Subject: robotic arm to hold our TMS coil

We make magnetic brain stimulators and sell them to clinics through dealers. At present an assistant holds the figure-eight coil against the patient's head, and it drifts. We want a six-axis collaborative arm on a cart, complete with its coil, that holds the coil on a seated patient's head and follows when the head moves. We expect to sell about 100 a year.

The coil must lie flat on crowns 1,150 to 1,400 mm above the floor, up to 750 mm ahead of the arm's base axis, and return to a spot within 0.5 mm. It may be 230 mm wide at most. Rate the arm for 4 kg, coil and mount included, on an ISO 9409-1-50-4-M6 tool face. Without our control box the machine may weigh 150 kg. With the coil's lines tied up it must roll through a 950 mm door, and it must not tip with the arm stretched out.

Our stimulator sends 3 kV, 5 kA pulses at 10 Hz for 4 s in every 15 s, which is 100 A rms. Its pump offers 0.5 l/min of insulating silicone oil at up to 2 bar. The coil's face must stay below 41 °C in a 25 °C room. Our control box supplies 48 V, draws 220 W and stands in the cart on M6 feet, 230 x 190 mm apart.

Operator and patient each need an emergency stop. After a stop or a power failure the coil may settle by 5 mm at most. IEC 60601-1 applies; the arm should reach IP54 and wipe clean, with no wiring of its own outside.

Dealers' technicians must be able to swap the arm on site without opening its joints. We are assemblers with two fitters on this line, and a hard tool only makes sense to us for a part used several times in each machine.

# The design

**What a seated head asks of the arm**

With the coil flat on the crown, the wrist stands 322 mm above it: 113 mm from the last wrist crossing to the tool face and 209 mm on to the coil's face. That puts it 1,472 to 1,722 mm above the floor. I set the shoulder at 1,345 mm, with links of 429 and 411.5 mm. At the highest crown the coil then reaches √(840.5² − 377²) + 106 = 857 mm ahead, against the 750 mm asked.

The governing load is 4 kg on a level arm. The payload alone makes 4 × 9.81 × 0.95 = 37 N m about the shoulder.

**Choices that shape the machine**

| Question | Chosen | Rejected, and why |
|---|---|---|
| Joint sizes | Three large, three small | All large: 1.3 kg more gear and motor in each wrist joint adds about 34 N m at the shoulder, which takes it to its peak torque. All small: 54 N m peak cannot lift the arm |
| Gearing | Strain wave, 100:1 | Planetary: 3 arcmin of backlash is 0.8 mm at 0.95 m |
| Brake | Pins rising into a ratchet; to be kept in the wrist only | Friction brake: the magnet must pull off about 85 N of clamping force. The large joints need it all the same, to keep the coil from settling too far |
| Coil cooling | Oil through the conductor | Still air: 37 W from about 0.06 m² at 10 W/m²K means about 60 K |
| Coil mount | Cranked bracket | Straight handle: the coil's centre sweeps a circle when the last axis turns |
| Coil lines | Outside, in one hose | Through the arm: two 9 mm pulse leads do not fit a 14 mm bore |

**Torque, axis by axis**

Link masses are estimates, so the totals remain to be tested.

| Axis | Needed, N m | Rated / peak, N m |
|---|---|---|
| Base | no weight on a level floor | 108 / 157 |
| Shoulder | about 90 at 750 mm; 125 at full stretch | 108 / 157 |
| Elbow | about 50 | 108 / 157 |
| Wrist, three axes | about 20 | 39 / 54 |

At 180°/s the large joint's rated torque makes 108 × 3.14 = 339 W at the output, from a 450 W motor. The small one makes 39 × 3.93 = 153 W from 200 W at 225°/s. The gear's losses take about the rest. Peak torque is not available at full speed.

**One joint layout, twice**

Output flange, gear, motor, brake, encoder and three boards share one axis, so both sizes are built in the same order. The gear unit contains a crossed roller bearing that carries the link. A tube of 22 or 14 mm bore takes the arm's 48 V and EtherCAT wires through the axis. In the five joints that make whole turns, the data wires lie in a three-turn helix round the supply, which spreads the twist.

Links plug into screwed rings and are locked by radial screws. Their countersinks sit right at the spigot, so the screws carry in shear without play. The upper arm is 89 mm across at its waist with a 4 mm wall; 157 N m gives 7 MPa there. Stiffness and casting practice set the wall.

**Holding still without power**

Four small springs lift two pins into a four-toothed ratchet on the motor shaft. A solenoid pushes them out against less than 2 N. The pins' torque passes through a slipping disc. In a large joint it slips at 2 × 0.3 × 85 N × 0.0335 m × 101 = about 170 N m, above the drive's peak.

The price is free movement. Between teeth the motor can turn about 75°, or 0.75° at the joint. With the head 750 mm ahead, shoulder and elbow together give 0.013 × (750 + 520) = 17 mm and the wrist about 1 mm more, so the coil can sink by about 18 mm. On an ordinary stop the control box therefore first lifts the coil 20 mm and then drops the brakes. If the arm's own supply or a drive fails there is no lift.

**A cool coil with 3 kV inside**

Each lobe has 7.75 turns of soft copper, 3 x 8 mm with a 0.8 mm wall. The 3.2 m of conductor has 15 mm² of copper: 3.7 milliohm, so 37 W at 100 A before eddy losses. Half a litre of oil a minute carries about 12 W/K and warms by 3 K. I estimate a pressure drop of 1.5 bar.

Between conductor and head lie 1.5 mm of former, a 1 mm PET liner and a 2.5 mm case wall. Epoxy buries all live parts, lugs and hose joints, so a faulty coil is replaced, not repaired. A film on the face measures contact force, and a thermistor lies behind the wall.

The bracket brings the coil's centre back onto the flange axis. Its 29 x 3 mm tube sees 40 N × 0.184 m = 7.4 N m, or 5 MPa.

The 2.3 m hose runs over a peg to a socket on the cart's flank. By estimate it follows one axis over its free travel, or two through half a turn each; that remains to be tested with the real, springy hose. The controller bars further winding.

**What keeps the cart on its wheels**

A 15 mm steel floor plate puts weight low down. Four 40 x 40 x 3 mm columns carry the arm. The castors stand on outriggers 320 mm ahead of the base axis, 370 mm behind it and 335 mm to each side. With the wheels turned inward, the nearest tipping edge is the front one, 290 mm from the axis. Cart and arm weigh about 137 kg, which gives 137 × 9.81 × 0.29 = 390 N m against 125 N m from the stretched arm.

The 265 N m left bear a push of 177 N at 1.5 m, where IEC 60601-1 asks for 150 N. Front castors only 240 mm ahead would bear about 105 N. Toward the back the cart's own weight counts for less, as it lies about 70 mm behind the axis: (112 × 0.27 + 25 × 0.34) × 9.81 − 125 = 255 N m, or 170 N. The sides' edges, at 305 mm, bear more. When the cart is about to tip forward, each front outrigger sees 672 N × 0.21 m = 141 N m, or 57 MPa.

**Materials and processes at 100 a year**

| Pieces | Material | Process, and what it asks |
|---|---|---|
| Housings, base, elbow, links | aluminium A356 | Sand cast; seats machined |
| Joint caps | PC-ABS | Injection moulded, three of each size per machine; drafted screw wells |
| Flanges, coupling rings, bearing plates | aluminium 6061-T6 | Turned and drilled |
| Ratchets, friction discs | spring steel | Laser cut, flat |
| Preload plates, levers | stainless steel 304 | Laser cut and bent |
| Bracket and clamp | aluminium 6061-T6 | Turned, milled, TIG welded in a jig |
| Coil case, former, small guides | PA12 | Powder printed; no tool |
| Cart shells, handles, coil cradle | HDPE | Rotationally moulded; generous corners, openings routed later |
| Pedestal hood | ABS | Thermoformed; 3° draft |
| Cart frame | steel S235 | Sawn, laser cut, welded |

Motors, strain wave gears, bearings, encoders, solenoids, castors, emergency stops and connectors are bought.

**Building it, and swapping the arm**

Each joint is built from both ends: motor and gear from the output side, brake and boards from the rear. Joints and links are then coupled from the base outward while the wiring is threaded through. The finished arm goes onto the cart with two dowels, four M10 screws and one plug. To swap it, the technician takes off the bracket with its coil, the cart's back panel and the hood's rear hatch, undoes the hood's four screws from below, slides the hood forward and undoes those same fastenings. The joints stay closed.

The control box enters through the back panel's opening and stands on a tray drilled for its feet.

**Check against the brief**

The model that follows doesn't yet have the friction brakes, the head tracker and the screw wells' plugs asked for in this table, and they hold up its release.

| Target | Verdict |
|---|---|
| Crowns 1,150 to 1,400 mm high, 750 mm ahead | Met: 857 mm at the highest |
| Return within 0.5 mm | To be tested |
| Following the head | Not shown: the film feels only how hard the coil presses. Sideways movement needs a head tracker, which isn't in the model yet. Can your control box take one? |
| Coil width 230 mm | Met: 208 mm |
| 4 kg payload | Within rated torque at 750 mm by estimate; at full stretch the shoulder exceeds its rating, so that pose is for short moves only. To be tested |
| ISO tool face | Met for screws, pin, centring bore and the 63 mm rim. A plain face over the flange's fixing screws would be 76 mm across, so they sit in a ledge 6 mm behind the face. Their circle is 69.6 mm across; on one of 67 mm the heads would reach 0.75 mm into the rim |
| 150 kg | Not certain yet: 137 kg by estimate, so the first machine has to be weighed |
| 950 mm door | To be tested with the hose plugged in: castor pedals swung outward take 842 mm, but the hose still has to bend down from its plug, which ends 410 mm from the cart's middle. With the pedals at 421 mm on the other side, 119 mm are left for the bend; if the hose needs more, the plug must be an angled one. Unplugged, the cart passes |
| No tipping | Met by calculation on a level floor: 390 against 125 N m, and with the arm stretched out the cart bears a push of at least 170 N at 1.5 m, against the 150 N of IEC 60601-1. The standard's 5° slope is met too: even with all the weight at shoulder height it takes 137 × 9.81 × 1.345 × sin 5° = 158 N m of the 255 left |
| 0.5 l/min within 2 bar; face below 41 °C | To be tested. The face can't be cooler than the oil lets it: how warm does your pump deliver it? |
| 48 V, 220 W; box feet 230 x 190 mm | Feet and voltage met; power not shown. At full speed one large joint alone can give out 339 W, so the control box caps the motors' total input at 120 W. With about 25 W for boards and brakes and 40 W for the tool sockets that makes 185 W, or 218 W drawn at 85 % efficiency. These are estimates, and leave out the friction brakes' magnets; their draw has to be worked out, and the cap lowered to suit. The cap slows fast lifts: at 70 % efficiency 84 W reach the joints, and raise the stretched arm's 125 N m at about 38°/s |
| Two emergency stops | Met: one on the console, one in the patient's hand |
| Settling of 5 mm at most | Missed if the arm's supply or a drive fails: up to about 18 mm. After any other stop it depends on the control box's lift, to be tested. The headrest must yield that far, and the patient is freed by unlocking the castors and rolling the cart back. The three large joints need spring-applied friction brakes instead, which leave the wrist's 1 mm; their closing time and the room for their magnets have to be worked out |
| IEC 60601-1, IP54, wiping clean | To be tested. The joint caps' screw wells are open and 8 to 9 mm deep, and need plugs first |
| No arm wiring outside | Met for the arm itself; its supply cable at the pedestal, the coil's hose and the hand stop's cable run outside |
| Swap without opening joints | Met |
| Hard tools only for parts used several times | Missed by the cart's shells, handles and coil cradle: five metal moulds, each for one part per machine. Do you accept them? |

Two weak spots stay open. A brake that falls in at full speed strikes its teeth hard: the blow on ratchets and shaft flats has to be worked out before release, and both are inspected after such a stop. The wires through the joints are near their twist limit at the ends of travel, which are not for every cycle; if they fail a life test there, the controller must shorten the travel.

design.py (build123d, millimetres) builds the pieces and their assembly, and ends with product, the parts list, where each made piece names the folder of its shop programs. Its other words: bodies: what moves as one, the first standing still; joins: how the copies of a body hold; joints: a tree, each at 0 in the pose drawn; stops: copies that meet at the end of a range; couples: gears, screws, belts and cables; followers: pushed along until they touch; springs: their two ends; order: each copy with the way it comes from, and how far; show: about six seconds of the product at work; yearly: how many are made in a year; spec: the ratings, loads, sizes and flows of such a product; drives: what moves each axis; tools: tool points with their payload; harnesses: wires and cables with their ends, holds and runs, cut to length. Part 1 of 5:

FILE: design.py
"""Robotic TMS coil positioning arm: a six-axis collaborative arm on a cart, with a figure-eight coil."""
from collections import defaultdict, namedtuple
from functools import cache
from math import acos, asin, atan, cos, degrees, hypot, pi, radians, sin, tan

from build123d import *


# ---- Axes
SHOULDER_HEIGHT = 145
UPPER_ARM = 429
FOREARM = 411.5
FOREARM_INSET = 130
FLANGE_REACH = 113
POSE = {"J1": 25, "J2": -12, "J3": -100, "J4": -7.5, "J5": -72, "J6": -16}  # from the arm pointing straight up
TRAVEL = {"J1": 360, "J2": 360, "J3": 155, "J4": 360, "J5": 360, "J6": 360}  # each way, of the bare arm; cart, coil and hose allow less
RATIO = 100

# ---- Fits and threads
LEAD_IN = 0.4
SLIP = 0.03  # a side, off the shaft: H7/f7 at the pilots
PRESS, FINE_PRESS = 0.03, 0.01  # a side: between turned faces, and for ground pins and bearings in reamed or fine-bored seats
CLOSE = 0.01  # a side, off the shaft: H6/g5 at the gear's output pilot and under the code wheel
BOND, BRAZE = 0.03, 0.05  # glue line, brazing gap
PAINT, TRIM_GAP = 0.07, 0.2  # under a painted cover, and under a trimmed rim
PITCH = {2: 0.4, 2.5: 0.45, 3: 0.5, 4: 0.7, 5: 0.8, 6: 1, 10: 1.5, 12: 1.75}
CLEAR = {2: 2.4, 2.5: 2.9, 3: 3.4, 4: 4.5, 6: 6.6, 10: 11}
COUNTERBORE = {3: 6, 4: 8, 6: 11}
OVERSIZE = {6: 8}  # under a washer, where a large moulding is screwed on
FLAT_HEAD = 2.24  # ISO 10642 head, in diameters
RIVET_NUTS, WASHER_T = {4: (6, 12, 9), 6: (9, 15, 13)}, 1.6  # body, length and head of a rivet nut; the wide washer under an M6 head


class Small:
    """Wrist joint, size 17. Z runs from the mounting face to the cap, X to the side port; sizes in _r are radii."""
    name, gear_size, rated, peak, speed = "Small", 17, 39, 54, 225
    skin = ((43, 9.5), (45.5, 56), (43.5, 112))
    port_x, port_z, neck_r, blend = 53, 53, 42.5, 7
    rim_z, band_z, top_z, badge_r = 81, 89, 117, 30
    # Coupling to the next link
    screw, count, ring_h, ring_foot, radial_z, radial_depth = 3, 8, 9, 0.7, 4.7, 7.5
    spigot_r, pilot_r, port_bolt_r, head_r, head_bore = 33, 34.5, 37.5, 35.3, 7
    port_screw, radial_screw, output_screw, long_screw = 12, 8, 12, 30
    # Strain wave gear and its input bearings
    flange_h, hub_r, output_r, output_bolt_r = 8.5, 21, 30, 27
    gear_r, gear_bolt_r, gear_z, plate_z, motor_z, cam_r = 40, 37, 16, 35, 38, 21
    bearing, shaft_r, bearing_r, hollow_r, stub_r = 6805, 12.5, 18.5, 10, 12
    tube_r, bore_r, quad_r = 8.25, 7, 5.7
    # Motor
    stator_r, stator_h, rotor_r, rotor_h, sleeve_r, tail_r, clip_t, clip_r = 32.5, 21, 19.5, 12, 14, 12, 1.2, 11.45
    # Brake, encoders and boards
    floor_z, room_r, pillar_r, board_r, plate_r, teeth, top_spacer = 65, 41, 35, 39, 25.5, 44, 6
    brake_newtons, ear_w, pin_r, bridge_w, clip_lug, clip_back = 35, 7.5, 18.5, 9, 4.4, 3
    tails = dict(TUBE=(50, 50), PORT=(37, 26), TUBE_OUT=(45,), PORT_IN=(25,), motor=(65,), brake=(27,))  # free lengths of the wires
    watts, motor_wire, grams = 200, "AWG20", dict(outer=230, output=200, cam=90, stator=290, rotor=50, bearing=22)


class Large:
    """Base, shoulder and elbow joint, size 25, laid out like the wrist joint."""
    name, gear_size, rated, peak, speed = "Large", 25, 108, 157, 180
    skin = ((58, 14), (60, 74), (56.5, 148))
    port_x, port_z, neck_r, blend = 68, 78, 57, 7
    rim_z, band_z, top_z, badge_r = 111, 120.5, 154, 41
    # Coupling to the next link
    screw, count, ring_h, ring_foot, radial_z, radial_depth = 4, 10, 13.5, 2.7, 7.8, 10.5
    spigot_r, pilot_r, port_bolt_r, head_r, head_bore = 46, 47.5, 51, 49, 9.2
    port_screw, radial_screw, output_screw, long_screw = 16, 12, 16, 35
    # Strain wave gear and its input bearings
    flange_h, hub_r, output_r, output_bolt_r = 13, 29, 42.5, 38.5
    gear_r, gear_bolt_r, gear_z, plate_z, motor_z, cam_r = 55, 51, 21, 44, 48, 30.5
    bearing, shaft_r, bearing_r, hollow_r, stub_r = 6808, 20, 26, 14.5, 19
    tube_r, bore_r, quad_r = 12.5, 11, 8.5
    # Motor
    stator_r, stator_h, rotor_r, rotor_h, sleeve_r, tail_r, clip_t, clip_r = 44, 34, 27, 23, 21, 17.5, 1.5, 16.5
    # Brake, encoders and boards
    floor_z, room_r, pillar_r, board_r, plate_r, teeth, top_spacer = 90, 54, 47, 52, 34, 64, 16
    brake_newtons, ear_w, pin_r, bridge_w, clip_lug, clip_back = 85, 16, 25, 12, 5.6, 3.9
    tails = dict(TUBE=(60, 60), PORT=(45, 31), TUBE_OUT=(60,), PORT_IN=(30,), TUBE_IN=(60,), PORT_OUT=(120,), motor=(85,), brake=(34,))
    watts, motor_wire, grams = 450, "AWG18", dict(outer=530, output=480, cam=270, stator=720, rotor=150, bearing=33)


# ---- Common to all joints
RIM_SLANT, BAND_SLANT, CAP_WALL = 27, 22, 2.5
GASKET_W, GASKET_T, GASKET_GROOVE = 2, 1.5, 1
PORT_DEPTH, PILOT_H, GEAR_PILOT_H, HUB_H, BEARING_W, WAVE_GAP = 3.5, 1.5, 2.5, 2.5, 7, 0.6
DIAPHRAGM_ROOM = 0.6  # the flexspline's diaphragm breathes by 0.1
CABLE_WAY, LONG_SCREWS, DOWEL, DOWEL_SEAT, PILLAR_SINK = 13, 12, 3, 4, 4
PILLAR_ANGLE, EAR_ANGLE, LEVER_ANGLE, LEAD_ANGLE, SENSOR_ANGLE = 60, 45, 30, 204, 170  # from the port
# Brake: heights over the housing's floor, drawn released
SHEET, LEVER_T, ENGAGE_FOOT, ENGAGE_TOP, ENGAGE_RIM, ENGAGE_RIM_T, BRAKE_LIFT = 1, 1.2, 1.3, 3, 3.7, 1.2, 2
DISC_T, DISC_W, LINING_T, LINING_TAB, TONGUE_W, TONGUE_ROOT, TONGUE_PLAY = 1, 4, 0.5, 10, 4, 7, 0.1
CLUTCH_H = SHEET + DISC_T + 2 * LINING_T
DISC_Z = LINING_T - CLUTCH_H
DOG_Z, DOG_WALL, DOG_SLOT_H, BOSS_R, BOSS_BLEND, STOP_PIN_L = DISC_Z - BRAKE_LIFT, 1.5, 3.5, 3, 3.5, 10
SPRING_D, SPRING_WIRE, SPRING_COILS, SPRING_FREE = 3.4, 0.2, 4.5, 7  # the four give 1.0 N braked and 1.8 N released
SPRING_L = ENGAGE_FOOT - DISC_Z - DISC_T
GUIDE_D, GUIDE_HEAD, GUIDE_HOLE, RIVET_D, RIVET_HEAD, RATCHET_Z, RATCHET_T, FLAT = 2, 3.6, 2.7, 1.4, (2.1, 0.4), 6.2, 1.2, 1
PIVOT_Z, PIVOT_D, LEVER_TOP, PIVOT_INSET = 6.9, 2, 11, 1.5
SOLENOID_Z, SOLENOID_H, SOLENOID_W, SOLENOID_OUT = 16, 19, 11, 6.5
BRACKET_T, FOOT_HOLES, SOLENOID_HOLES = 1.5, ((13, 1.5), (19, -1)), ((-2.5, 20), (2.5, 31))
# Encoders and board stack
WHEEL_Z, WHEEL_TOP, WHEEL_STEP, WHEEL_HUB, WHEEL_SCREW_ANGLE = 9.5, 13, 0.5, 3, 142
BOARD_T, SPACERS = 1.6, (16, 6, 8)
BOARD_Z = [sum(SPACERS[:k + 1]) + k * BOARD_T for k in range(3)]
MODULE, BACKLASH, PINION_TEETH, GEAR_Z, GEAR_W = 0.5, 0.08, 26, 28.5, 4
MESH_ROOM = 0.15  # on the centre distance, as the pinion is carried by a board
STACKER_ANGLE, BLADE_ANGLES, BLADE_H = (38, 82), (262, 278, 322, 338), 8
BUS_ANGLES, BRAKE_ANGLE, TIE_SLOT = {"IN": 27, "OUT": 153}, 83, (4, 1.6)

# ---- Links
BASE_R, BASE_FOOT, BASE_BOLT_R, SOCKET_Z, SOCKET_ANGLE = 90, 14, 78, 36, 90
BASE_H = SHOULDER_HEIGHT - Large.port_z
ELBOW_X = 74
ELBOW_Z = FOREARM_INSET - Large.port_z
UPPER_TUBE = UPPER_ARM - 2 * Large.port_x
FORE_TUBE = FOREARM - ELBOW_X - Small.port_x
UPPER_WAIST, FORE_WAIST, TUBE_WALL, SPIGOT_WALL = 44.5, 34.5, 4, 9

# ---- End module: Z runs toward the tool, from the flange's face
END_L = FLANGE_REACH - Small.port_z
END_R, END_ROOM_R, END_FLOOR, END_BOLT_R, END_POST_R = 44, 29, 10, 34.8, 23.5
TOOL_R, TOOL_T, LIGHT_T = 31.5, 11, 5
COLLAR_R, WINDOW_W, WINDOW_H, WINDOW_ANGLES = 37.5, 10, 4.5, range(-135, 136, 45)
TOOL_BOLT_R, TOOL_PILOT_R, TOOL_PILOT_H, TOOL_DOWEL = 25, 15.75, 6, 6  # ISO 9409-1-50-4-M6
TOOL_SOCKETS, END_BUTTONS = ((90, -44), (135, -44)), ((32, -39), (-8, -39), (-48, -39))  # angle, Z
IO_SPACER, IO_ANGLES = 20, {"supply": 222, "bus": 268, "buttons": 0, "tool": 120}

# ---- Bracket and coil, in the end module's frame
STEM_L, STEM_R, STEM_FOOT, FOOT_R, STEM_BORE, FLARE_L = 132, 19.5, 8, 33, 12, 45
CRANK_Z, CRANK_L, CRANK_R, CRANK_WALL, CRANK_SEAT = 108, 184, 14.5, 3, 10
POST_TOP, POST_R = 83, 19
HANDLE_Z, HANDLE_R, GRIP_R, HANDLE_FROM, HANDLE_TO = 196, 22, 16, 88, 286
CLAMP_R, CLAMP_FROM, CLAMP_L, CLAMP_CAP_L, CLAMP_GAP, CLAMP_BOLT, CLAMP_SEAT = 24, 112, 120, 38, 1, 20, 8
LOBE_Y, LOBE_R, COIL_T, COIL_WALL = 50, 54, 26, 2.5
HOSE_D = 28.5
# Handle, hose clamp and the coil's inside; Z runs from the case's seam toward the head
KEY_AT, KEY_D, KEY_DEPTH, NOSE_L, NOSE_FLAT = 132, 4, 2.5, 16, 14.8
CUFF_FROM, CUFF_GROOVE, CUFF_GROOVE_W, CUFF_BOLT, CUFF_SEAT = CLAMP_FROM + CLAMP_L + 1, 239, 4, (18, 255), 6
RIB_R, RIB_PITCH, RIBS = 12.7, 4, 5  # the conduit's corrugation
HANDLE_BORE_R, MOUTH_R, MOUTH_L, MOUTH_X = 12, 13.7, 8, NOSE_L - HANDLE_FROM
THROAT = ((28 - HANDLE_FROM, GRIP_R), (-22, 7), (-22, 0))
STRAP_T, STRAP_H, STRAP_WALL, HALF_TURNS, TURN_PITCH, WINDING_R, EYE_R = 3, 8, 0.8, 15, 4.2, 47.5, 14
STRAP_STRAIGHT, STRAP_TAIL, STRAP_SEAT = 5, 4.5, 4  # straights between the half turns and at the ends, and their depth in a terminal
LINER_T, FORMER_H, FORMER_FLOOR, FORMER_RIB, FORMER_PLAY, FORMER_BACK, FIN = 1, 8.5, 1.5, 0.8, 0.3, -30, (36, 2, 19)
BAR_T, BAR_W, TERMINAL_H, TERMINAL_BORE, TERMINAL_CAP_T = 8, 10, 17.5, 4, 0.5
COOLER_D, COOLER_WALL, COOLER_Y, COOLER_Z, COOLER_BEND, COOLER_LEG, COOLER_SEAT = 5, 0.8, 6.5, -5.5, 12, 57, 3
NIPPLE_R, NIPPLE_SEAT, NIPPLE_OUT, BARB_R, EAR_CLAMP_W, EAR_CLAMP_T, EAR_SIZE = 3.5, 4, 9, 3.2, 5, 0.5, 2.8
POLE_L, LUG_X, LUG_Y, LUG_ANGLE, LUG_W, LUG_T, LUG_L, PULSE_D = 17, -47, 14, 14, 13, 2, 25, 9
COIL_ROOM = COIL_T / 2 - COIL_WALL
LINER_Z = COIL_ROOM - LINER_T
WINDING_TOP = LINER_Z - FORMER_FLOOR
SENSOR_FILM, SENSOR_JOINT, SENSOR_AT = (55, 3, 0.5), (5, 3, 2.8), (-59, 3, COIL_ROOM)
FILM, FILM_T, FILM_TAIL, FILM_WINDOW_X, FILM_WINDOW_H = (40, 50, 3), 0.3, (56, 6), -42.5, 1


# ---- Cart
CART_W, CART_FRONT, CART_SIDE, CART_BOW, CART_CORNERS = 740, -190, 75, 3500, (85, 150, 60)
CART_BACK, BACK_W, HATCH, HATCH_Z, HATCH_LAP, HATCH_T = 400, 430, (300, 470), 652, 25, 4
SHELL_WALL, HOLLOW_WALL, SKIN_T, RIVET_NUT_HEAD = 5, 4, 1.5, 1
ROUND, BLEND, RAMP = 6, 8, tan(radians(22.5))  # corners of the rotational mouldings; how far a 45 degree step shifts on the inside, in walls
FLOOR_Z, FLOOR_T, FRAME_T, FRAME_INSET, FRAME_RIM, FRAME_EAR_X, FOOT_FLANGE, FOOT_BOLT_INSET = 125, 15, 8, 33, 18, 255, 31, 21
SEAM_Z, SEAM, DECK_Z, DECK_EDGE, COVE = 372, 4, 950, 10, 12
JOGGLE, JOGGLE_H = SHELL_WALL + 1, 20
MOUNT_Z, MOUNT_T, MOUNT_R, COLUMN, COLUMN_WALL, COLUMN_AT = 1200, 15, 95, 40, 3, 42
COLUMN_L, COLUMN_HOLE_R = MOUNT_Z - MOUNT_T - FLOOR_Z - FLOOR_T, MOUNT_R + 4
CASTORS, OUTRIGGER_W = ((-335, -320), (335, -320), (-335, 370), (335, 370)), 66
TRAY_W, TRAY_D, TRAY_Y, TRAY_LIP, TRAY_T, BOX_FEET = 290, 240, 192, 20, 2, (230, 190)
STRIP_SIZE, STRIP_X, STRIP_WAYS, STRIP_PITCH, STRIP_MOUTH_Z, STRIP_SEAT = (117, 20, 17), 170, 12, 10, 5, 10  # terminal strips
CONSOLE_W, CONSOLE_FRONT, CONSOLE_BACK, CONSOLE_Z, CONSOLE_BEND = 470, -120, 190, 1120, 2
HOOD_W, HOOD_D, HOOD_Y, HOOD_CORNER, HOOD_BEVEL, HOOD_BLEND, HOOD_DRAFT = 282, 256, 8, 54, 40, 12, 3
HOOD_TOP, HOOD_HOLE_R = MOUNT_Z + BASE_H - 2, Large.neck_r + 2
HOOD_COLLAR_R, HOOD_COLLAR_H = 66, 7
HOOD_SPLIT, HATCH_GAP, HATCH_FOOT, PLUG_HOLE, PLUG_HOLE_Z = 115, 0.5, (160, 18), (76, 48, 12), MOUNT_Z + SOCKET_Z - 4
DRIVER_HOLE_R = 20  # in the deck, under each of the hood's screws
COVER_WALL, BLOCK = 3, (12, 30, 12)
GRAB_X, GRAB_Y, GRAB_H, GRAB_LEAN, GRAB_CORNER, GRAB_CROWN, GRAB_EDGES = (286, 348), (-210, 94), (239, 192), (3, 7), 60, 2600, (9, 14, 7)
EYE_Y, EYE_H, EYE_SILL, EYE_CORNERS, EYE_FLARE = (-184, 24), (182, 152), 14, (32, 55), 18
PLINTH_FRONT, PLINTH_CORNERS = -144, (44, 29, 13)
CHEEK_X, CHEEK_CORNERS, CHEEK_LEAN, CHEEK_EDGE, GRAB_BLEND, SIDE_GAP = (CONSOLE_W / 2 + 1, 306), (26, 50), 20, 10, 4, 1
PANEL_W, PANEL_H, PANEL_Y, PANEL_Z, PANEL_T, PANEL_BUTTONS = 456, 100, CART_FRONT - 1, 790, 12, (-173, -135, -97)
PANEL_CORNER, PANEL_BEVEL, PANEL_FIELD, PANEL_SEAM = 24, 8, (416, 60, 1.5), 2
DOOR_W, DOOR_TOP, DOOR_FOOT, DOOR_CORNER, DOOR_GAP, DOOR_NOTCH = 520, 555, 325, 26, 1, (90, 20)
DOOR_T, RECESS, DOOR_LEDGE, CATCH_D, CATCH_L, STRIKE = 3, 4, 30, 14, 12, (12, 1)
BUSH_D, SOCKET_D, BUSH_PLAY = 19, 40, 0.25  # threaded necks of buttons and hose socket
VENT_Z, GRILLE_Z, VENT_SLOT, VENT_SLANT, VENT_STAGGER, VENT_PITCH, VENT_COUNT = 640, 230, (20, 4), -25, 7, (43, 11), (13, 9)
DOCK_W, DOCK_H, DOCK_T, DOCK_Z = 112, 76, 35, 1026
WING_Y, WING_X, WING_TOP, WING_H, WING_T, WING_RISE = (CONSOLE_BACK + RIVET_NUT_HEAD, 395), (182, 219), (1228, 1246), 57, 28, 38
CRADLE_Z, CRADLE_SLOPE, KEEL_X, KEEL_Z, NEST_Y, NEST_DEPTH, NEST_PLAY = 1190, 45, 55, (995, 1010), 295, 16, 3
CRADLE_PLATE_W, CRADLE_PLATE_T = 140, 4
PEG_AT, PEG_R, PEG_RIM_R, PEG_L, PEG_THREAD = (150, 712), 16, 29, 80, 20
HOSE_SOCKET_AT, CABLE_SLOT, BACK_SLOT, REACH_IN = (-25, 860), (110, 45), (100, 6), (85, 840)
STOP_AT, STOP_D, STOP_DEPTH, STOP_COLLAR_H, STOP_WAY_D = (190, 60), 22, 40, 8, 19
HAND_STOP_AT, HAND_STOP, GLAND_AT, GLAND_D, STOP_CABLE_D = (320, 190, 840), (48, 120, 28), (290, 255, 740), 16, 5.7
MAGNET_R, MAGNET_T, KEEPER_R, KEEPER_T, ENTRY_R, ENTRY_L = 12.5, 7, 17, 3, 3.5, 35


# ==== Sketches and cutters that many pieces use

UP = (Align.CENTER, Align.CENTER, Align.MIN)
DOWN = (Align.CENTER, Align.CENTER, Align.MAX)
CUT = Mode.SUBTRACT
FLIP = Rot(180, 0, 0)


def polar(r, angle, *z):
    return (r * cos(radians(angle)), r * sin(radians(angle)), *z)


def outline(points, plane=Plane.XZ):
    """A closed sketch. A third number on a corner chamfers it, or rounds it if negative."""
    with BuildSketch(plane) as sketch:
        turn = sum(a[0] * b[1] - a[1] * b[0] for a, b in zip(points, [*points[1:], points[0]]))
        Polygon(*[p[:2] for p in (points if turn > 0 else points[::-1])], align=None)
        for x, y, *edge in points:
            if edge:
                corner = sketch.vertices().sort_by_distance((x, y, 0))[0]
                (chamfer if edge[0] > 0 else fillet)(corner, abs(edge[0]))
    return sketch.sketch


def ring(inner, outer, z0, z1):
    return outline([(inner, z0), (outer, z0), (outer, z1), (inner, z1)])


def strip(points, t, radius, plane):
    """The edge view of bent sheet, which lies to the left of the line through the points."""
    line = [Vector(p) for p in points]
    sides = [Vector(a.Y - b.Y, b.X - a.X).normalized() for a, b in zip(line, line[1:])]
    near, far = [], []
    for p, a, b in zip(line, [sides[0], *sides], [*sides, sides[-1]]):
        q, turn = p + (a + b) * (t / (1 + a.dot(b))), a.cross(b).Z
        near.append((p.X, p.Y, -radius - t * (turn > 0))[:3 if turn else 2])
        far.append((q.X, q.Y, -radius - t * (turn < 0))[:3 if turn else 2])
    return outline(near + far[::-1], plane)


def circle_of(r, count, z=0.0, start=0.0):
    return [Rot(0, 0, start + 360 * k / count) * Pos(r, 0, z) for k in range(count)]


def under(places):
    return [place * FLIP for place in places]


def radial(places):
    return [place * Rot(0, 90, 0) for place in places]


@cache
def drilled(d, depth):
    """A blind hole below Z = 0, with the drill's point."""
    with BuildPart() as p:
        revolve(outline([(0, 0), (d / 2, 0), (d / 2, -depth), (0, -depth - 0.3 * d)]), Axis.Z)
    return p.part


@cache
def tapped(d, depth):
    """A blind thread below Z = 0, drilled three pitches deeper."""
    with BuildPart() as p:
        add(drilled(d - PITCH[d], depth + 3 * PITCH[d]))
        Cylinder(d / 2, depth, align=DOWN)
    return p.part


@cache
def sunk(d, grip, head):
    """A counterbored screw hole; Z = 0 is the seat of the head."""
    with BuildPart() as p:
        Cylinder(COUNTERBORE[d] / 2, head, align=UP)
        Cylinder(CLEAR[d] / 2, grip, align=DOWN)
    return p.part


@cache
def reamed(d, depth, fit):
    """A blind seat for a dowel below Z = 0; the fit is added a side."""
    with BuildPart() as p:
        add(drilled(d - 0.2, depth + 1))
        Cylinder(d / 2 + fit, depth, align=DOWN)
    return p.part


def gear_outline(teeth):
    """Involute teeth at 20 degrees; one tooth lies on +X."""
    pitch_r = MODULE * teeth / 2
    base_r, root_r, tip_r = pitch_r * cos(radians(20)), pitch_r - 1.25 * MODULE, pitch_r + MODULE
    roll = lambda r: tan(acos(min(base_r / r, 1))) - acos(min(base_r / r, 1))
    half = lambda r: degrees((pi * MODULE / 2 - BACKLASH) / (2 * pitch_r) + roll(pitch_r) - roll(r))
    with BuildSketch() as sketch:
        with BuildLine():
            for k in range(teeth):
                rise, fall = ([polar(r, 360 * k / teeth + side * half(r)) for r in (root_r, pitch_r, tip_r)] for side in (-1, 1))
                ThreePointArc(*rise)
                Line(rise[2], fall[2])
                ThreePointArc(*fall[::-1])
                Line(fall[0], polar(root_r, 360 * (k + 1) / teeth - half(root_r)))
        make_face()
    return sketch.sketch


# ==== Places that the pieces of a joint share

def port(s):
    return Plane((s.port_x, 0, s.port_z), x_dir=(0, 0, 1), z_dir=(1, 0, 0)).location


def slant(z, angle):
    return Plane(Pos(0, 0, z) * Rot(0, -angle, 0))


def port_bolts(s, z=0.0):
    return circle_of(s.port_bolt_r, s.count, z, 180 / s.count)


def port_dowel(s, z=0.0):
    return Pos(polar(s.port_bolt_r, 90 / s.count, z))


def radial_bolts(s, r):
    return radial(circle_of(r, s.count, s.radial_z))


def output_bolts(s, z):
    return under(circle_of(s.output_bolt_r, s.count, z, 180 / s.count))


def output_dowel(s, z):
    return Pos(polar(s.output_bolt_r, -90 / s.count, z))


def gear_bolts(s, z):
    return under(circle_of(s.gear_bolt_r, LONG_SCREWS, z, 180 / LONG_SCREWS))


def pillars(s, z):
    return circle_of(s.pillar_r, 3, z, PILLAR_ANGLE)


def pillar_feet(s):
    """The pillar opposite the port stands in a spot face, since the rim's slant cuts the floor there."""
    return [place * Pos(0, 0, -PILLAR_SINK * (k == 1)) for k, place in enumerate(pillars(s, s.floor_z))]


def ears(s, z):
    return circle_of(s.pillar_r, 4, z, EAR_ANGLE - LEVER_ANGLE)


def clutch_radii(s):
    return s.plate_r + 1.5 - DISC_W, s.plate_r + 1.5


def web_r(s):
    return clutch_radii(s)[0] - 0.5


def brake_bore_r(s):
    return s.tail_r + 1.5


def lining_tabs(s):
    return circle_of(clutch_radii(s)[1] - 2.5, 2, 0, 90)


def guide_pins(s, z):
    return circle_of(s.pin_r, 4, z, 45)


def stop_pins(s, z):
    return circle_of(s.pin_r, 2, z, 90)


def brake_seat(s):
    return Pos(0, 0, s.floor_z) * Rot(0, 0, LEVER_ANGLE)


def solenoid_seat(s):
    return brake_seat(s) * Pos(0, s.plate_r + SOLENOID_OUT, 0)


def sensor_seat(s, z=0.0):
    return Rot(0, 0, SENSOR_ANGLE) * Pos(MODULE * (s.teeth + PINION_TEETH) / 2 + MESH_ROOM, 0, z)


def wheel_screw(s):
    return Rot(0, 0, WHEEL_SCREW_ANGLE) * Pos(s.tail_r - WHEEL_STEP + WHEEL_HUB, 0, WHEEL_Z + 1.5) * Rot(0, 90, 0)


def stacker_seat(s, level, z=0.0):
    return Rot(0, 0, STACKER_ANGLE[level]) * Pos(s.board_r - 6, 0, z)


def blade_seats(s, z=0.0):
    return [Rot(0, 0, angle) * Pos(s.board_r - 7, 0, z) for angle in BLADE_ANGLES]


def tie_seat(s):
    return Pos(s.board_r - 11, 2.5)


def stator_top(s):
    return s.motor_z + 1 + s.stator_h


def rotor_top(s):
    return stator_top(s) - (s.stator_h - s.rotor_h) / 2


def rear_bearing_z(s):
    return s.plate_z + 1 - BEARING_W


def front_bearing_z(s):
    return s.flange_h - 0.5 - BEARING_W


def relief_radii(s):
    return s.cam_r - 0.5, s.output_r + 0.5


def seal_radii(s):
    return s.cam_r + 2.5, s.output_r + 2.5


@cache
def port_face(s):
    """What is cut into a face that takes a coupling ring: pilot bore, screw ring and dowel hole."""
    with BuildPart() as p:
        revolve(outline([(0, 0), (s.pilot_r + LEAD_IN, 0), (s.pilot_r, -LEAD_IN), (s.pilot_r, -PORT_DEPTH), (0, -PORT_DEPTH)]), Axis.Z)
        with Locations(port_bolts(s)):
            add(tapped(s.screw, s.screw + 5))
        with Locations(port_dowel(s)):
            add(reamed(DOWEL, DOWEL_SEAT, -FINE_PRESS))
    return p.part


# ==== Joint module: shell

@cache
def barrel(s, inset=0.0):
    """The slightly bellied skin that housing, trim band and cap share."""
    (r0, z0), (r1, z1), (r2, z2) = s.skin
    low, high = (r0 - inset - 12 * 2.2 * (r1 - r0) / (z1 - z0), z0 - 12), (r2 - inset, z2 - inset)
    with BuildPart() as p:
        with BuildSketch(Plane.XZ) as sketch:
            with BuildLine():
                ThreePointArc(low, (r1 - inset, z1), high)
                Polyline(high, (s.badge_r + 2, s.top_z - 1.2 * inset), (0, s.top_z - 1.2 * inset), (0, low[1]), low)
            make_face()
            fillet(sketch.vertices().sort_by_distance((*high, 0))[0], 3.5 - inset)
        revolve(axis=Axis.Z)
    return p.part.rotate(Axis.Z, 180)


@cache
def tee(s):
    """The barrel with its side port blended in."""
    with BuildPart() as p:
        add(barrel(s))
        with BuildSketch(Plane(port(s))):
            Circle(s.neck_r)
        extrude(amount=-s.port_x)
        fillet(p.edges().filter_by(GeomType.BSPLINE), s.blend)
    return p.part


def housing_bore(s):
    mouth, web = s.skin[0][1], s.floor_z - CLUTCH_H
    return [(0, mouth), (s.gear_r + 1, mouth), (s.gear_r + 1, mouth + 3), (s.gear_r, mouth + 3, LEAD_IN), (s.gear_r, s.motor_z),
            (s.stator_r, s.motor_z, LEAD_IN), (s.stator_r, stator_top(s)), (web_r(s), stator_top(s)), (web_r(s), web),
            (s.plate_r + 1.7, web), (s.plate_r + 1.7, s.floor_z, LEAD_IN), (s.room_r, s.floor_z), (s.room_r, s.top_z), (0, s.top_z)]


def housing(s):
    with BuildPart() as p:
        add(tee(s))
        split(bisect_by=Plane.XY.offset(s.skin[0][1]), keep=Keep.TOP)
        split(bisect_by=slant(s.rim_z, RIM_SLANT), keep=Keep.BOTTOM)
        revolve(outline(housing_bore(s)), Axis.Z, mode=CUT)
        with Locations(port(s)):
            add(port_face(s), mode=CUT)
        with BuildSketch(Plane(port(s))):  # cable way from the port to the boards
            SlotCenterPoint((13, 0), (26, 0), CABLE_WAY)
        extrude(amount=s.stator_r + 1.5 - s.port_x, mode=CUT)
        with Locations(gear_bolts(s, s.motor_z)):
            add(tapped(s.screw, 10), mode=CUT)
        with Locations(pillar_feet(s)[1]):
            Cylinder(3.5, PILLAR_SINK, align=UP, mode=CUT)
        with Locations(pillar_feet(s) + [brake_seat(s) * ear for ear in ears(s, 0)]):
            add(tapped(3, 7.5), mode=CUT)
        with Locations([brake_seat(s) * tab for tab in lining_tabs(s)]):  # keep the clutch's linings from turning
            Cylinder(LINING_TAB / 2, CLUTCH_H, align=DOWN, mode=CUT)
        with Locations([solenoid_seat(s) * Pos(at) for at in FOOT_HOLES]):
            add(tapped(2.5, 6), mode=CUT)
        with Locations(polar(s.stator_r + 0.5, LEAD_ANGLE, s.floor_z)):  # motor leads
            Cylinder(4, s.floor_z - stator_top(s) + 1, align=DOWN, mode=CUT)
    return p.part


def cap_foot(s):
    return s.floor_z + BOARD_Z[2] + BOARD_T + s.top_spacer


@cache
def cap_outside(s):
    with BuildPart() as p:
        add(barrel(s))
        revolve(outline([(0, s.top_z - 0.8), (s.badge_r - 0.8, s.top_z - 0.8), (s.badge_r + 1, s.top_z + 1), (0, s.top_z + 1)]), Axis.Z, mode=CUT)
        with Locations(pillars(s, cap_foot(s) + 2)):
            Cone(3.1, 3.35, 14, align=UP, mode=CUT)
            Cylinder(CLEAR[3] / 2, 2, align=DOWN, mode=CUT)
    return p.part


@cache
def cap_inside(s):
    with BuildPart() as p:
        add(barrel(s, CAP_WALL))
        with Locations(pillars(s, cap_foot(s))):
            Cone(4.7, 4.95, 14, align=UP, mode=CUT)
    return p.part


def cap(s):
    with BuildPart() as p:
        add(cap_outside(s))
        add(cap_inside(s), mode=CUT)
        split(bisect_by=slant(s.band_z, BAND_SLANT), keep=Keep.TOP)
    return p.part


def gasket_groove(s):
    with BuildPart() as p:
        revolve(ring(s.room_r - 0.5, s.room_r + GASKET_W + 0.1, 0, s.top_z), Axis.Z)
        split(bisect_by=slant(s.rim_z, RIM_SLANT).offset(GASKET_GROOVE), keep=Keep.BOTTOM)
    return p.part


def cap_band(s):
    """The wedge-shaped bright ring under a cap; its lip centres it in the housing, and its skirt limits the gasket's squeeze."""
    with BuildPart() as p:
        add(barrel(s))
        split(bisect_by=slant(s.rim_z, RIM_SLANT), keep=Keep.TOP)
        add(gasket_groove(s), mode=CUT)
        revolve(ring(s.room_r - 2, s.room_r - 0.2, s.floor_z + 2, s.top_z - 8), Axis.Z)
        split(bisect_by=slant(s.rim_z - 2.5, RIM_SLANT), keep=Keep.TOP)
        split(bisect_by=slant(s.band_z, BAND_SLANT), keep=Keep.BOTTOM)
        Cylinder(s.room_r - 1.4, s.top_z, align=UP, mode=CUT)
    return p.part


def cap_gasket(s):  # a strip off the roll, butted in the band's groove
    rim = slant(s.rim_z, RIM_SLANT)
    with BuildPart() as p:  # drawn as fitted, squeezed by a third
        revolve(ring(s.room_r - 0.1, s.room_r - 0.1 + GASKET_W, 0, s.top_z), Axis.Z)
        split(bisect_by=rim, keep=Keep.TOP)
        split(bisect_by=rim.offset(GASKET_GROOVE), keep=Keep.BOTTOM)
    return p.part


def head_depth(s):
    """From the ring's outside to the rim of a radial screw's cone."""
    return s.neck_r - s.head_r - (s.head_bore - FLAT_HEAD * s.screw) / 2


def coupling_ring(s):
    """The radial screws are sunk until their cones sit right at the spigot, so they carry in shear, without play."""
    lip, pilot = s.spigot_r - 2, s.pilot_r - SLIP
    with BuildPart() as p:
        revolve(outline([(lip, -PILOT_H), (pilot, -PILOT_H, LEAD_IN), (pilot, 0), (s.neck_r, 0), (s.neck_r, s.ring_h),
                         (s.spigot_r, s.ring_h, LEAD_IN), (s.spigot_r, 0), (lip, 0)]), Axis.Z)
        with Locations(port_bolts(s, s.ring_h - s.screw - 0.5)):
            add(sunk(s.screw, s.ring_h, s.ring_h), mode=CUT)
        with Locations(radial_bolts(s, s.neck_r)):
            Cylinder(s.head_bore / 2, head_depth(s), align=DOWN, mode=CUT)
        with Locations(radial_bolts(s, s.neck_r - head_depth(s))):
            CounterSinkHole(CLEAR[s.screw] / 2, s.head_bore / 2, s.head_r - s.spigot_r + 1, 90)
        with Locations(port_dowel(s)):
            Hole(DOWEL / 2 + 0.05)
    return p.part


def seal_band(s):  # drawn as fitted, stretched by 3 %
    with BuildPart() as p:
        revolve(ring(s.neck_r, s.neck_r + 0.8, s.ring_foot, s.skin[0][1] - 0.2), Axis.Z)
    return p.part


def gap_ring(s):
    mouth, r = s.skin[0][1], s.gear_r + 1 + 1.5 * PRESS
    with BuildPart() as p:
        revolve(outline([(s.gear_r - 2, s.ring_h + 0.15), (r, s.ring_h + 0.15), (r, mouth + 3, LEAD_IN), (s.gear_r - 2, mouth + 3)]), Axis.Z)
    return p.part


# ==== Joint module: drive

def output_flange(s):
    """Its lip centres it on the gear's output ring, and is turned in one chucking with the bearing seat."""
    seat, spigot, nose, well = front_bearing_z(s) - WAVE_GAP, s.spigot_r - SLIP, s.hollow_r - 0.5, front_bearing_z(s) - 2
    lip = s.flange_h + GEAR_PILOT_H
    with BuildPart() as p:
        revolve(outline([(s.tube_r, -HUB_H, LEAD_IN), (s.hub_r, -HUB_H, 1), (s.hub_r, 0), (spigot, 0, LEAD_IN), (spigot, lip, LEAD_IN),
                         (s.output_r, lip, LEAD_IN), (s.output_r, s.flange_h),
                         (s.bearing_r, s.flange_h, LEAD_IN), (s.bearing_r, seat), (s.bearing_r - 2.5, seat), (s.bearing_r - 2.5, well),
                         (nose, well), (nose, s.flange_h), (s.tube_r, s.flange_h, 0.3)]), Axis.Z)
        revolve(ring(seal_radii(s)[0] - 0.75, seal_radii(s)[0] + 0.75, s.flange_h - 0.8, s.flange_h), Axis.Z, mode=CUT)
        with Locations(output_bolts(s, s.screw + 0.5)):
            add(sunk(s.screw, s.flange_h, s.screw + 0.5), mode=CUT)
        with Locations(radial_bolts(s, s.spigot_r)):
            add(tapped(s.screw, s.radial_depth), mode=CUT)
        with Locations(output_dowel(s, s.flange_h)):
            add(reamed(DOWEL, DOWEL_SEAT, -FINE_PRESS), mode=CUT)
    return p.part


def central_tube(s):
    top, collar, seat = s.floor_z + GEAR_Z + GEAR_W, s.tube_r + 1, s.tube_r + PRESS
    with BuildPart() as p:
        revolve(outline([(s.bore_r, 0, LEAD_IN), (seat, 0, 0.3), (seat, s.flange_h), (collar, s.flange_h), (collar, s.flange_h + 2),
                         (s.tube_r + 0.25, s.flange_h + 2), (s.tube_r + 0.25, top - GEAR_W), (s.bore_r + 1 + PRESS, top - GEAR_W),
                         (s.bore_r + 1 + PRESS, top, 0.3), (s.bore_r, top, LEAD_IN)]), Axis.Z)
    return p.part


def cable_bush(s):
    """Keeps the twisting wires off the tube's mouth."""
    inner, neck, collar = s.bore_r - 1.1, s.bore_r - 0.1, s.tube_r - 0.1
    with BuildPart() as p:
        revolve(outline([(inner, -HUB_H, -1.5), (collar, -HUB_H), (collar, 0), (neck, 0), (neck, 4, 0.3), (inner, 4, -0.5)]), Axis.Z)
    return p.part


def bearing_plate(s):
    """It bears only on the flexspline's thick flange, and is relieved over the diaphragm."""
    z, rim, hub, seat = rear_bearing_z(s), s.gear_r - SLIP, relief_radii(s)[0], s.bearing_r - FINE_PRESS  # N7 seat
    with BuildPart() as p:
        revolve(outline([(seat, z + 0.5, LEAD_IN), (hub, z + 0.5, LEAD_IN), (hub, s.plate_z), (rim, s.plate_z), (rim, s.motor_z, LEAD_IN),
                         (s.bearing_r - 1.5, s.motor_z), (s.bearing_r - 1.5, z + BEARING_W), (seat, z + BEARING_W)]), Axis.Z)
        revolve(ring(*relief_radii(s), s.plate_z, s.plate_z + DIAPHRAGM_ROOM), Axis.Z, mode=CUT)
        revolve(ring(seal_radii(s)[1] - 0.75, seal_radii(s)[1] + 0.75, s.plate_z, s.plate_z + 0.8), Axis.Z, mode=CUT)
        with Locations(gear_bolts(s, s.plate_z)):
            Hole(CLEAR[s.screw] / 2)
    return p.part


def clip_heights(s):
    return s.floor_z + RATCHET_Z - s.clip_t, s.floor_z + RATCHET_Z + RATCHET_T


def motor_sleeve(s):
    foot, collar, top, seat = rear_bearing_z(s) + BEARING_W, rotor_top(s), s.floor_z + WHEEL_TOP + 0.5, s.sleeve_r - BOND
    tail, step, hub = s.tail_r - BOND, s.floor_z + WHEEL_Z, s.tail_r - WHEEL_STEP - CLOSE
    with BuildPart() as p:
        revolve(outline([(s.stub_r, foot, LEAD_IN), (seat, foot, LEAD_IN), (seat, collar), (s.sleeve_r + 1, collar), (s.sleeve_r + 1, collar + 3),
                         (tail, collar + 3), (tail, step), (hub, step), (hub, top, LEAD_IN), (s.hollow_r, top, LEAD_IN), (s.hollow_r, collar),
                         (s.stub_r, collar)]), Axis.Z)
        low, high = clip_heights(s)
        for z in (low - 0.1, high):  # DIN 471 grooves
            revolve(ring(s.clip_r, s.tail_r, z, z + s.clip_t + 0.1), Axis.Z, mode=CUT)
        with Locations(circle_of(s.tail_r - FLAT + 2, 2, low + s.clip_t)):  # two flats drive the ratchet
            Box(4, 20, 20, align=UP, mode=CUT)
    return p.part


def flexspline(s):
    """The silk-hat flexspline with the outer ring of the crossed roller bearing."""
    race, r = (s.gear_z + s.plate_z) / 2, s.output_r + 0.05
    with BuildPart() as p:
        revolve(outline([(r, s.gear_z), (s.gear_r - SLIP, s.gear_z), (s.gear_r - SLIP, s.plate_z, LEAD_IN), (s.cam_r + 0.05, s.plate_z, -1.5),
                         (s.cam_r + 0.05, s.flange_h + 1), (s.cam_r + 0.5, s.flange_h + 1), (s.cam_r + 0.5, s.plate_z - 0.5, -1), (r, s.plate_z - 0.5),
                         (r, race + 3), (r + 3, race), (r, race - 3)]), Axis.Z)
        with Locations(gear_bolts(s, s.gear_z)):
            Hole(CLEAR[s.screw] / 2)
    return p.part


def circular_spline(s):
    """The rigid ring with the inner ring and the rollers of the output bearing."""
    race, r = (s.gear_z + s.plate_z) / 2, s.output_r
    with BuildPart() as p:
        revolve(outline([(s.cam_r + 0.6, s.flange_h), (r - CLOSE, s.flange_h, 0.5), (r - CLOSE, race - 3), (r + 3, race), (r, race + 3),
                         (r, s.plate_z - 2.5), (s.cam_r + 0.6, s.plate_z - 2.5, 2)]), Axis.Z)
        with Locations(output_bolts(s, s.flange_h)):
            add(tapped(s.screw, 9), mode=CUT)
        with Locations(output_dowel(s, s.flange_h) * FLIP):
            add(reamed(DOWEL, DOWEL_SEAT + 0.5, SLIP), mode=CUT)
    return p.part


def wave_generator(s):  # the oval cam with its thin bearing is drawn round
    front, rear, top, shoulder = front_bearing_z(s), rear_bearing_z(s), rotor_top(s) - 4, s.shaft_r + 1.5
    cam, seat = (s.flange_h + 1.5, s.flange_h + s.gear_size / 2), s.shaft_r + FINE_PRESS / 2  # k5 seats
    with BuildPart() as p:
        revolve(outline([(s.hollow_r, front), (seat, front, LEAD_IN), (seat, front + BEARING_W), (shoulder, front + BEARING_W),
                         (shoulder, cam[0]), (s.cam_r, cam[0]), (s.cam_r, cam[1]), (shoulder, cam[1]), (shoulder, rear), (seat, rear),
                         (seat, rear + BEARING_W - 0.2), (s.stub_r + PRESS, rear + BEARING_W - 0.2), (s.stub_r + PRESS, top, LEAD_IN),
                         (s.hollow_r, top)]), Axis.Z)
    return p.part


def raceway(r):
    """The row of balls, drawn as one ridge on the inner ring"""
    return [(r, 0), (r, 2), (r + 1.5, BEARING_W / 2), (r, BEARING_W - 2), (r, BEARING_W)]


def inner_ring(s):
    with BuildPart() as p:
        revolve(outline([(s.shaft_r, BEARING_W), (s.shaft_r, 0), *raceway(s.shaft_r + 1.9)]), Axis.Z)
    return p.part


def outer_ring(s):
    with BuildPart() as p:
        revolve(outline([(s.bearing_r, BEARING_W, 0.3), (s.bearing_r, 0, 0.3), *raceway(s.shaft_r + 1.93)]), Axis.Z)
    return p.part


def wave_washer(s):  # drawn flat at its fitted height
    with BuildPart() as p:
        revolve(ring(s.bearing_r - 2.3, s.bearing_r - 0.4, 0, WAVE_GAP), Axis.Z)
    return p.part


def o_ring(r):
    with BuildPart() as p:
        Torus(r, 0.5)
    return p.part


def stator(s):
    """The lamination stack between its two potted winding heads."""
    top, r, head = stator_top(s), s.stator_r - BOND, (s.stator_h - s.rotor_h) / 2
    foot = top - s.stator_h
    with BuildPart() as p:
        revolve(outline([(s.rotor_r + 1.5, foot), (r - 1, foot), (r - 1, foot + head), (r, foot + head), (r, top - head), (r - 0.5, top - head),
                         (r - 0.5, top), (s.rotor_r + 1.5, top), (s.rotor_r + 1.5, top - head), (s.rotor_r + 0.5, top - head),
                         (s.rotor_r + 0.5, foot + head), (s.rotor_r + 1.5, foot + head)]), Axis.Z)
    return p.part


def rotor(s):
    with BuildPart() as p:
        revolve(outline([(s.sleeve_r, rotor_top(s) - s.rotor_h), (s.rotor_r, rotor_top(s) - s.rotor_h), (s.rotor_r, rotor_top(s)),
                         (s.sleeve_r, rotor_top(s), LEAD_IN)]), Axis.Z)
    return p.part


# ==== Joint module: brake. Z = 0 is the housing's floor, and the lever's pivot lies toward -X.

def friction_disc(s):
    """A light ring between two linings. Four tongues take the engaging plate's blow, and give like leaf springs."""
    (inner, outer), tip = clutch_radii(s), brake_bore_r(s)
    flank = [(inner + 0.5, TONGUE_ROOT / 2), (tip + DOG_WALL + 1, TONGUE_W / 2), (tip, TONGUE_W / 2)]
    with BuildPart() as p:
        with BuildSketch() as sketch:
            Circle(outer)
            Circle(inner, mode=CUT)
            with PolarLocations(0, 4, 45):
                Polygon(*flank, *[(x, -y) for x, y in flank[::-1]], align=None)
            fillet([v for v in sketch.vertices() if abs(Vector(v).length - inner) < 0.01 and abs(v.Y) > 1], 2)
        extrude(amount=DISC_T)
        with Locations(guide_pins(s, 0)):
            Hole(RIVET_D / 2 + 0.05)
    return p.part


def clutch_lining(s):
    """At a friction of 0.3 the pair slips at 170 N m in a large joint and at 53 N m in a wrist joint: 60 % and 50 % of the gear's momentary limit."""
    inner, outer = clutch_radii(s)
    with BuildPart() as p:
        with BuildSketch() as sketch:
            Circle(outer)
            with Locations(lining_tabs(s)):
                Circle(LINING_TAB / 2 - 0.3)
            fillet([v for v in sketch.vertices() if abs(Vector(v).length - outer) < 0.01 and abs(v.Y) > 1], 1.2)
            Circle(inner, mode=CUT)
        extrude(amount=LINING_T)
    return p.part


def resilient_plate(s):  # a wave spring, drawn flat at its fitted height
    with BuildPart() as p:
        revolve(ring(s.plate_r - 2.5, s.plate_r + 1.4, -SHEET, 0), Axis.Z)
    return p.part


def arm_y(s):
    """The middle of the lever's arms, and the pivot's distance from the axis."""
    return s.plate_r - PIVOT_INSET


def preload_plate(s):
    lug = arm_y(s) - LEVER_T / 2 - 0.2
    with BuildPart() as p:
        with BuildSketch():
            Circle(s.plate_r + 4.5)
            with Locations(ears(s, 0)):
                with Locations((-5, 0)):
                    RectangleRounded(17.5, s.ear_w, 3.5)
                Circle(CLEAR[3] / 2, mode=CUT)
            with Locations((-arm_y(s), lug + 2), (-arm_y(s), -lug - 2)):  # bend reliefs
                Rectangle(8.4, 9, mode=CUT)
        extrude(amount=SHEET)
        lugs = [(-lug, PIVOT_Z + 2.3), (-lug, 0), (lug, 0), (lug, PIVOT_Z + 2.3)]
        extrude(strip(lugs, SHEET, SHEET, Plane.YZ.offset(-arm_y(s))), amount=3, both=True)
        Hole(s.plate_r - 2.5)
        with Locations(Pos(-arm_y(s), 0, PIVOT_Z) * Rot(90, 0, 0)):
            Hole(PIVOT_D / 2 + 0.05)
    return p.part


def dog_collar(s):
    """The engaging plate's collar, with a deep boss for each stop pin."""
    r = brake_bore_r(s) + DOG_WALL
    with BuildSketch() as sketch:
        Circle(r)
        SlotCenterToCenter(2 * s.pin_r, 2 * BOSS_R, rotation=90)
        fillet([v for v in sketch.vertices() if abs(Vector(v).length - r) < 0.01 and abs(v.Y) > 1], BOSS_BLEND)
    return sketch.sketch


def engaging_section(s, collar_r):
    bore, step, dish, rim = brake_bore_r(s), s.pin_r - 2, s.plate_r - 4.5, ENGAGE_RIM - ENGAGE_RIM_T  # the step clears the circlip
    return outline([(bore, DOG_Z), (collar_r, DOG_Z), (collar_r, ENGAGE_FOOT), (dish + 1.5, ENGAGE_FOOT), (dish + 2.5, rim), (s.plate_r, rim),
                    (s.plate_r, ENGAGE_RIM), (dish + 1, ENGAGE_RIM), (dish, ENGAGE_TOP), (step, ENGAGE_TOP), (step, ENGAGE_TOP - 0.7), (bore, ENGAGE_TOP - 0.7)])

def engaging_plate(s):
    """The slots in its collar slide on the friction disc's tongues and drive them; the guide pins stand clear in their holes."""
    with BuildPart() as p:
        extrude(Plane.XY.offset(DOG_Z) * dog_collar(s), amount=ENGAGE_FOOT - DOG_Z)
        Hole(brake_bore_r(s))
        revolve(engaging_section(s, brake_bore_r(s) + DOG_WALL), Axis.Z)
        with Locations(circle_of(brake_bore_r(s), 4, DOG_Z, 45)):
            Box(4 * DOG_WALL, TONGUE_W + 2 * TONGUE_PLAY, DOG_SLOT_H, align=UP, mode=CUT)
        with Locations(guide_pins(s, 0)):
            Hole(GUIDE_HOLE / 2)
        with Locations(stop_pins(s, 0)):
            Hole(DOWEL / 2 - FINE_PRESS)
    return p.part


def guide_pin(end_d, end_h):
    """Keeps a spring in its place, and ends the plate's lift. Its foot is riveted over under the disc."""
    shoulder, head = DISC_Z + DISC_T, ENGAGE_TOP + BRAKE_LIFT
    with BuildPart() as p:
        revolve(outline([(0, DISC_Z), (RIVET_D / 2, DISC_Z), (RIVET_D / 2, shoulder), (GUIDE_D / 2, shoulder), (GUIDE_D / 2, head), (GUIDE_HEAD / 2, head),
                         (GUIDE_HEAD / 2, head + 0.7), (0, head + 0.7)]), Axis.Z)
        with Locations((0, 0, DISC_Z)):
            Cylinder(end_d / 2, end_h, align=DOWN)
    return p.part


def make_guide_pin():
    return guide_pin(*RIVET_HEAD)


def make_brake_spring():  # a coil spring, drawn as the room that it takes
    with BuildPart() as p:
        revolve(ring(SPRING_D / 2 - SPRING_WIRE, SPRING_D / 2, 0, SPRING_L), Axis.Z)
    return p.part


def ratchet(s):
    root, tip = s.pin_r - 2.2, s.pin_r + 1.5
    with BuildPart() as p:
        with BuildSketch() as sketch:
            Circle(root)
            with PolarLocations(0, 4, 45):
                Polygon((root - 2, -3), (tip, -1.2), (tip, 1.2), (root - 2, 3), align=None)
            fillet([v for v in sketch.vertices() if abs(Vector(v).length - root) < 0.01 and abs(v.Y) > 1], 2)
            with BuildSketch(mode=CUT):
                Circle(s.tail_r + 0.05)
                Rectangle(2 * (s.tail_r - FLAT + 0.05), 4 * s.tail_r, mode=Mode.INTERSECT)
        extrude(amount=RATCHET_T)
    return p.part


def circlip(s):  # DIN 471, drawn as wide all round as at its back
    with BuildPart() as p:
        with BuildSketch():
            Circle(s.clip_r + s.clip_lug)
            with Locations((0, s.clip_r + s.clip_lug / 2)):
                Rectangle(10, 2 * s.clip_lug, mode=Mode.INTERSECT)
            Circle(s.clip_r + s.clip_back)
            with Locations((0, s.clip_r + s.clip_lug / 2)):
                Rectangle(1, 2 * s.clip_lug, mode=CUT)
                with GridLocations(5.5, 1, 2, 1):
                    Circle(1, mode=CUT)
            Circle(s.clip_r, mode=CUT)
        extrude(amount=s.clip_t)
    return p.part


def brake_lever(s):
    """Two arms whose round tips press the engaging plate, a tab for the solenoid, and a wide bridge that takes the far arm along."""
    x, y, t, bend = -arm_y(s), arm_y(s) + LEVER_T / 2, LEVER_T, LEVER_TOP - 2 * LEVER_T
    with BuildPart() as p:
        extrude(strip([(y, bend - 1), (y, LEVER_TOP), (-y, LEVER_TOP), (-y, bend - 1)], t, t, Plane.YZ.offset(x - 2.4)), amount=s.bridge_w)
        with BuildSketch(Plane.XZ.offset(arm_y(s)), Plane.XZ.offset(-arm_y(s))):
            Polygon((x - 2.4, PIVOT_Z - 2.3), (x + s.bridge_w, PIVOT_Z - 2.3), (0, PIVOT_Z - 1.6), (2.5, ENGAGE_RIM + 2.5),
                    (2.5, bend - 0.5), (x - 2.4, bend - 0.5), align=None)
            with BuildSketch():
                with Locations((0, ENGAGE_RIM + 2.5)):
                    Circle(2.5)
                    Rectangle(5, 2.5, align=(Align.CENTER, Align.MIN), mode=CUT)
        extrude(amount=t / 2, both=True)
        tab = [(y, bend - 1), (y, LEVER_TOP - t), (s.plate_r + SOLENOID_OUT + 2.5, LEVER_TOP - t)]
        extrude(strip(tab, t, t, Plane.YZ), amount=2.5, both=True)
        with Locations(Pos(x, 0, PIVOT_Z) * Rot(90, 0, 0)):
            Hole(PIVOT_D / 2 + 0.05)
    return p.part


def pivot_pin(s):
    groove = arm_y(s) + LEVER_T / 2 + 0.2
    with BuildPart() as p:
        revolve(outline([(0, -groove - 1.5), (PIVOT_D / 2, -groove - 1.5, 0.3), (PIVOT_D / 2, groove + 1.5, 0.3), (0, groove + 1.5)]), Axis.Z)
        for z in (groove, -groove - 0.5):  # DIN 6799 grooves
            revolve(ring(0.75, PIVOT_D, z, z + 0.5), Axis.Z, mode=CUT)
    return p.part


def make_e_clip():
    with BuildPart() as p:
        with BuildSketch():
            Circle(2)
            Circle(0.75, mode=CUT)
            Rectangle(3, 1.28, align=(Align.MIN, Align.CENTER), mode=CUT)
        extrude(amount=0.4)
    return p.part


def solenoid_bolts(x):
    return radial([Pos(x, y, z) for y, z in SOLENOID_HOLES])


def make_solenoid():
    with BuildPart() as p:
        with Locations((0, 0, SOLENOID_Z + SOLENOID_H / 2)):
            Box(SOLENOID_W, 12, SOLENOID_H)
            with Locations((-1, 0, 0)):
                Box(SOLENOID_W - 4, 12, SOLENOID_H - 3, mode=CUT)
            Cylinder(4.8, SOLENOID_H - 3)
            Hole(2.05)
        with Locations(solenoid_bolts(SOLENOID_W / 2)):
            Cylinder(1, 3.2, align=DOWN, mode=CUT)
    return p.part


def make_plunger():
    collar, top = SOLENOID_Z - BRAKE_LIFT, SOLENOID_Z + SOLENOID_H
    with BuildPart() as p:
        revolve(outline([(0, LEVER_TOP), (1.5, LEVER_TOP, -1.3), (1.5, collar - 0.6), (3, collar - 0.6), (3, collar), (2, collar), (2, top),
                         (3, top), (3, top + 0.6), (0, top + 0.6)]), Axis.Z)
    return p.part


def make_solenoid_bracket():
    x, top = SOLENOID_W / 2, SOLENOID_Z + SOLENOID_H
    with BuildPart() as p:
        extrude(strip([(x, top), (x, 0), (x + 8, 0)], BRACKET_T, BRACKET_T, Plane.XZ.offset(-5)), amount=6.5)
        extrude(outline([(x + 6, 5), (16, 4.5), (22.5, 1), (22.5, -4.5), (17, -4.5), (x + 6, -1.5)], Plane.XY), amount=BRACKET_T)
        extrude(outline([(-5.5, SOLENOID_Z), (5, SOLENOID_Z), (5, top), (-5.5, top)], Plane.YZ.offset(x)), amount=BRACKET_T)
        with Locations(*FOOT_HOLES):
            Hole(CLEAR[2.5] / 2)
        with Locations(solenoid_bolts(x)):
            Hole(CLEAR[2] / 2)
    return p.part


# ==== Joint module: encoders and boards

def code_wheel(s):
    """Its absolute track faces away from the brake."""
    bore = s.tail_r - WHEEL_STEP
    with BuildPart() as p:
        revolve(outline([(bore, WHEEL_Z, 0.2), (bore + WHEEL_HUB, WHEEL_Z), (bore + WHEEL_HUB, WHEEL_TOP - 0.6), (s.plate_r - 2.5, WHEEL_TOP - 0.6),
                         (s.plate_r - 2.5, WHEEL_TOP), (bore, WHEEL_TOP)]), Axis.Z)
        with Locations(wheel_screw(s)):
            Cylinder(1, WHEEL_HUB + 1, align=DOWN, mode=CUT)
    return p.part


def spur_gear(teeth, bore_r):
    with BuildPart() as p:
        extrude(gear_outline(teeth), amount=GEAR_W)
        revolve(outline([(0, 0), (bore_r + 0.3, 0), (bore_r, 0.3), (bore_r, GEAR_W), (0, GEAR_W)]), Axis.Z, mode=CUT)
    return p.part


def tube_gear(s):
    return spur_gear(s.teeth, s.bore_r + 1)


def make_sensor_pinion():
    return spur_gear(PINION_TEETH, 1.5)


def make_angle_sensor():
    with BuildPart() as p:
        revolve(outline([(1.55, 0), (6, 0), (6, 5, 0.5), (1.55, 5)]), Axis.Z)
    return p.part


def make_sensor_shaft():
    foot = GEAR_Z - BOARD_Z[2] - BOARD_T
    with BuildPart() as p:
        revolve(outline([(0, foot), (1.5 - BOND / 2, foot, 0.3), (1.5 - BOND / 2, -0.6), (2.2, -0.6), (2.2, -0.05), (1.5, -0.05), (1.5, 5.05),
                         (2.2, 5.05), (2.2, 5.8), (0, 5.8)]), Axis.Z)
    return p.part


def board_outline(s, level):
    """Round, with notches for the harness, the solenoid and the motor leads; the top board leaves the power terminals open."""
    with BuildSketch() as sketch:
        Circle(s.board_r)
        if level == 2:
            with BuildSketch(mode=CUT):
                Polygon((0, 0), *[polar(2 * s.board_r, angle) for angle in (192, 245, 295, 358)], align=None)
                Circle(s.board_r - 17, mode=CUT)
                Rectangle(s.board_r + 1, 9, rotation=PILLAR_ANGLE + 240, align=(Align.MIN, Align.CENTER), mode=CUT)
        else:
            with Locations(Rot(0, 0, LEAD_ANGLE) * Pos(s.board_r, 0)):
                RectangleRounded(2 * (s.board_r - s.stator_r + 4), 9, 2, mode=CUT)
        with Locations((s.board_r, 0)):
            RectangleRounded(14, 12, 2, mode=CUT)
        if level == 2:
            with Locations(tie_seat(s)):
                SlotOverall(*TIE_SLOT, rotation=90, mode=CUT)
            with Locations(sensor_seat(s)):
                Circle(2.6, mode=CUT)
        with Locations(Rot(0, 0, LEVER_ANGLE) * Pos(1.75, s.plate_r + SOLENOID_OUT + 8)):
            RectangleRounded(16.5, 30, 1, mode=CUT)
        Circle(s.tube_r + 1 if level == 2 else MODULE * (s.teeth + 4) / 2, mode=CUT)  # the lower boards lift off over the tube's gear
        with Locations(pillars(s, 0)):
            Circle(1.6, mode=CUT)
    return sketch.sketch


def board(s, level):
    with BuildPart() as p:
        extrude(board_outline(s, level), amount=BOARD_T)
    return p.part


def cable_guide(s):
    """A bush in the top board, with a post that the harness is tied to."""
    r = s.tube_r + 1 - 0.1
    with BuildPart() as p:
        revolve(outline([(s.bore_r, 0), (r, 0, 0.3), (r, BOARD_T), (r + 1.5, BOARD_T), (r + 1.5, BOARD_T + 2), (s.bore_r, BOARD_T + 2, -1)]), Axis.Z)
        extrude(outline([(s.bore_r + 1.5, 0.5), (s.bore_r + 1.5, BOARD_T + 1), (4.8, BOARD_T + 1), (4.8, 6), (2.8, 6), (2.8, 0.5)], Plane.YZ),
                amount=1.5, both=True)
    return p.part


def make_tie_post():
    """Stands in a slot of a board, and carries the cable tie under its edge."""
    with BuildPart() as p:
        with BuildSketch():
            SlotOverall(TIE_SLOT[0] - 0.2, TIE_SLOT[1] - 0.2, rotation=90)
        extrude(amount=BOARD_T)
        extrude(outline([(-1.5, 0), (4, 0), (4, -5.5), (1.2, -5.5), (1.2, -4.6), (2, -4.6), (2, -1.2), (-1.5, -1.2)]), amount=2, both=True)
    return p.part


def stacker(height):  # plug and socket as one piece; the upper half belongs to the board above
    with BuildPart() as p:
        Box(3.4, 7, height, align=UP)
        Box(4.4, 8, height - 2, align=UP)
    return p.part
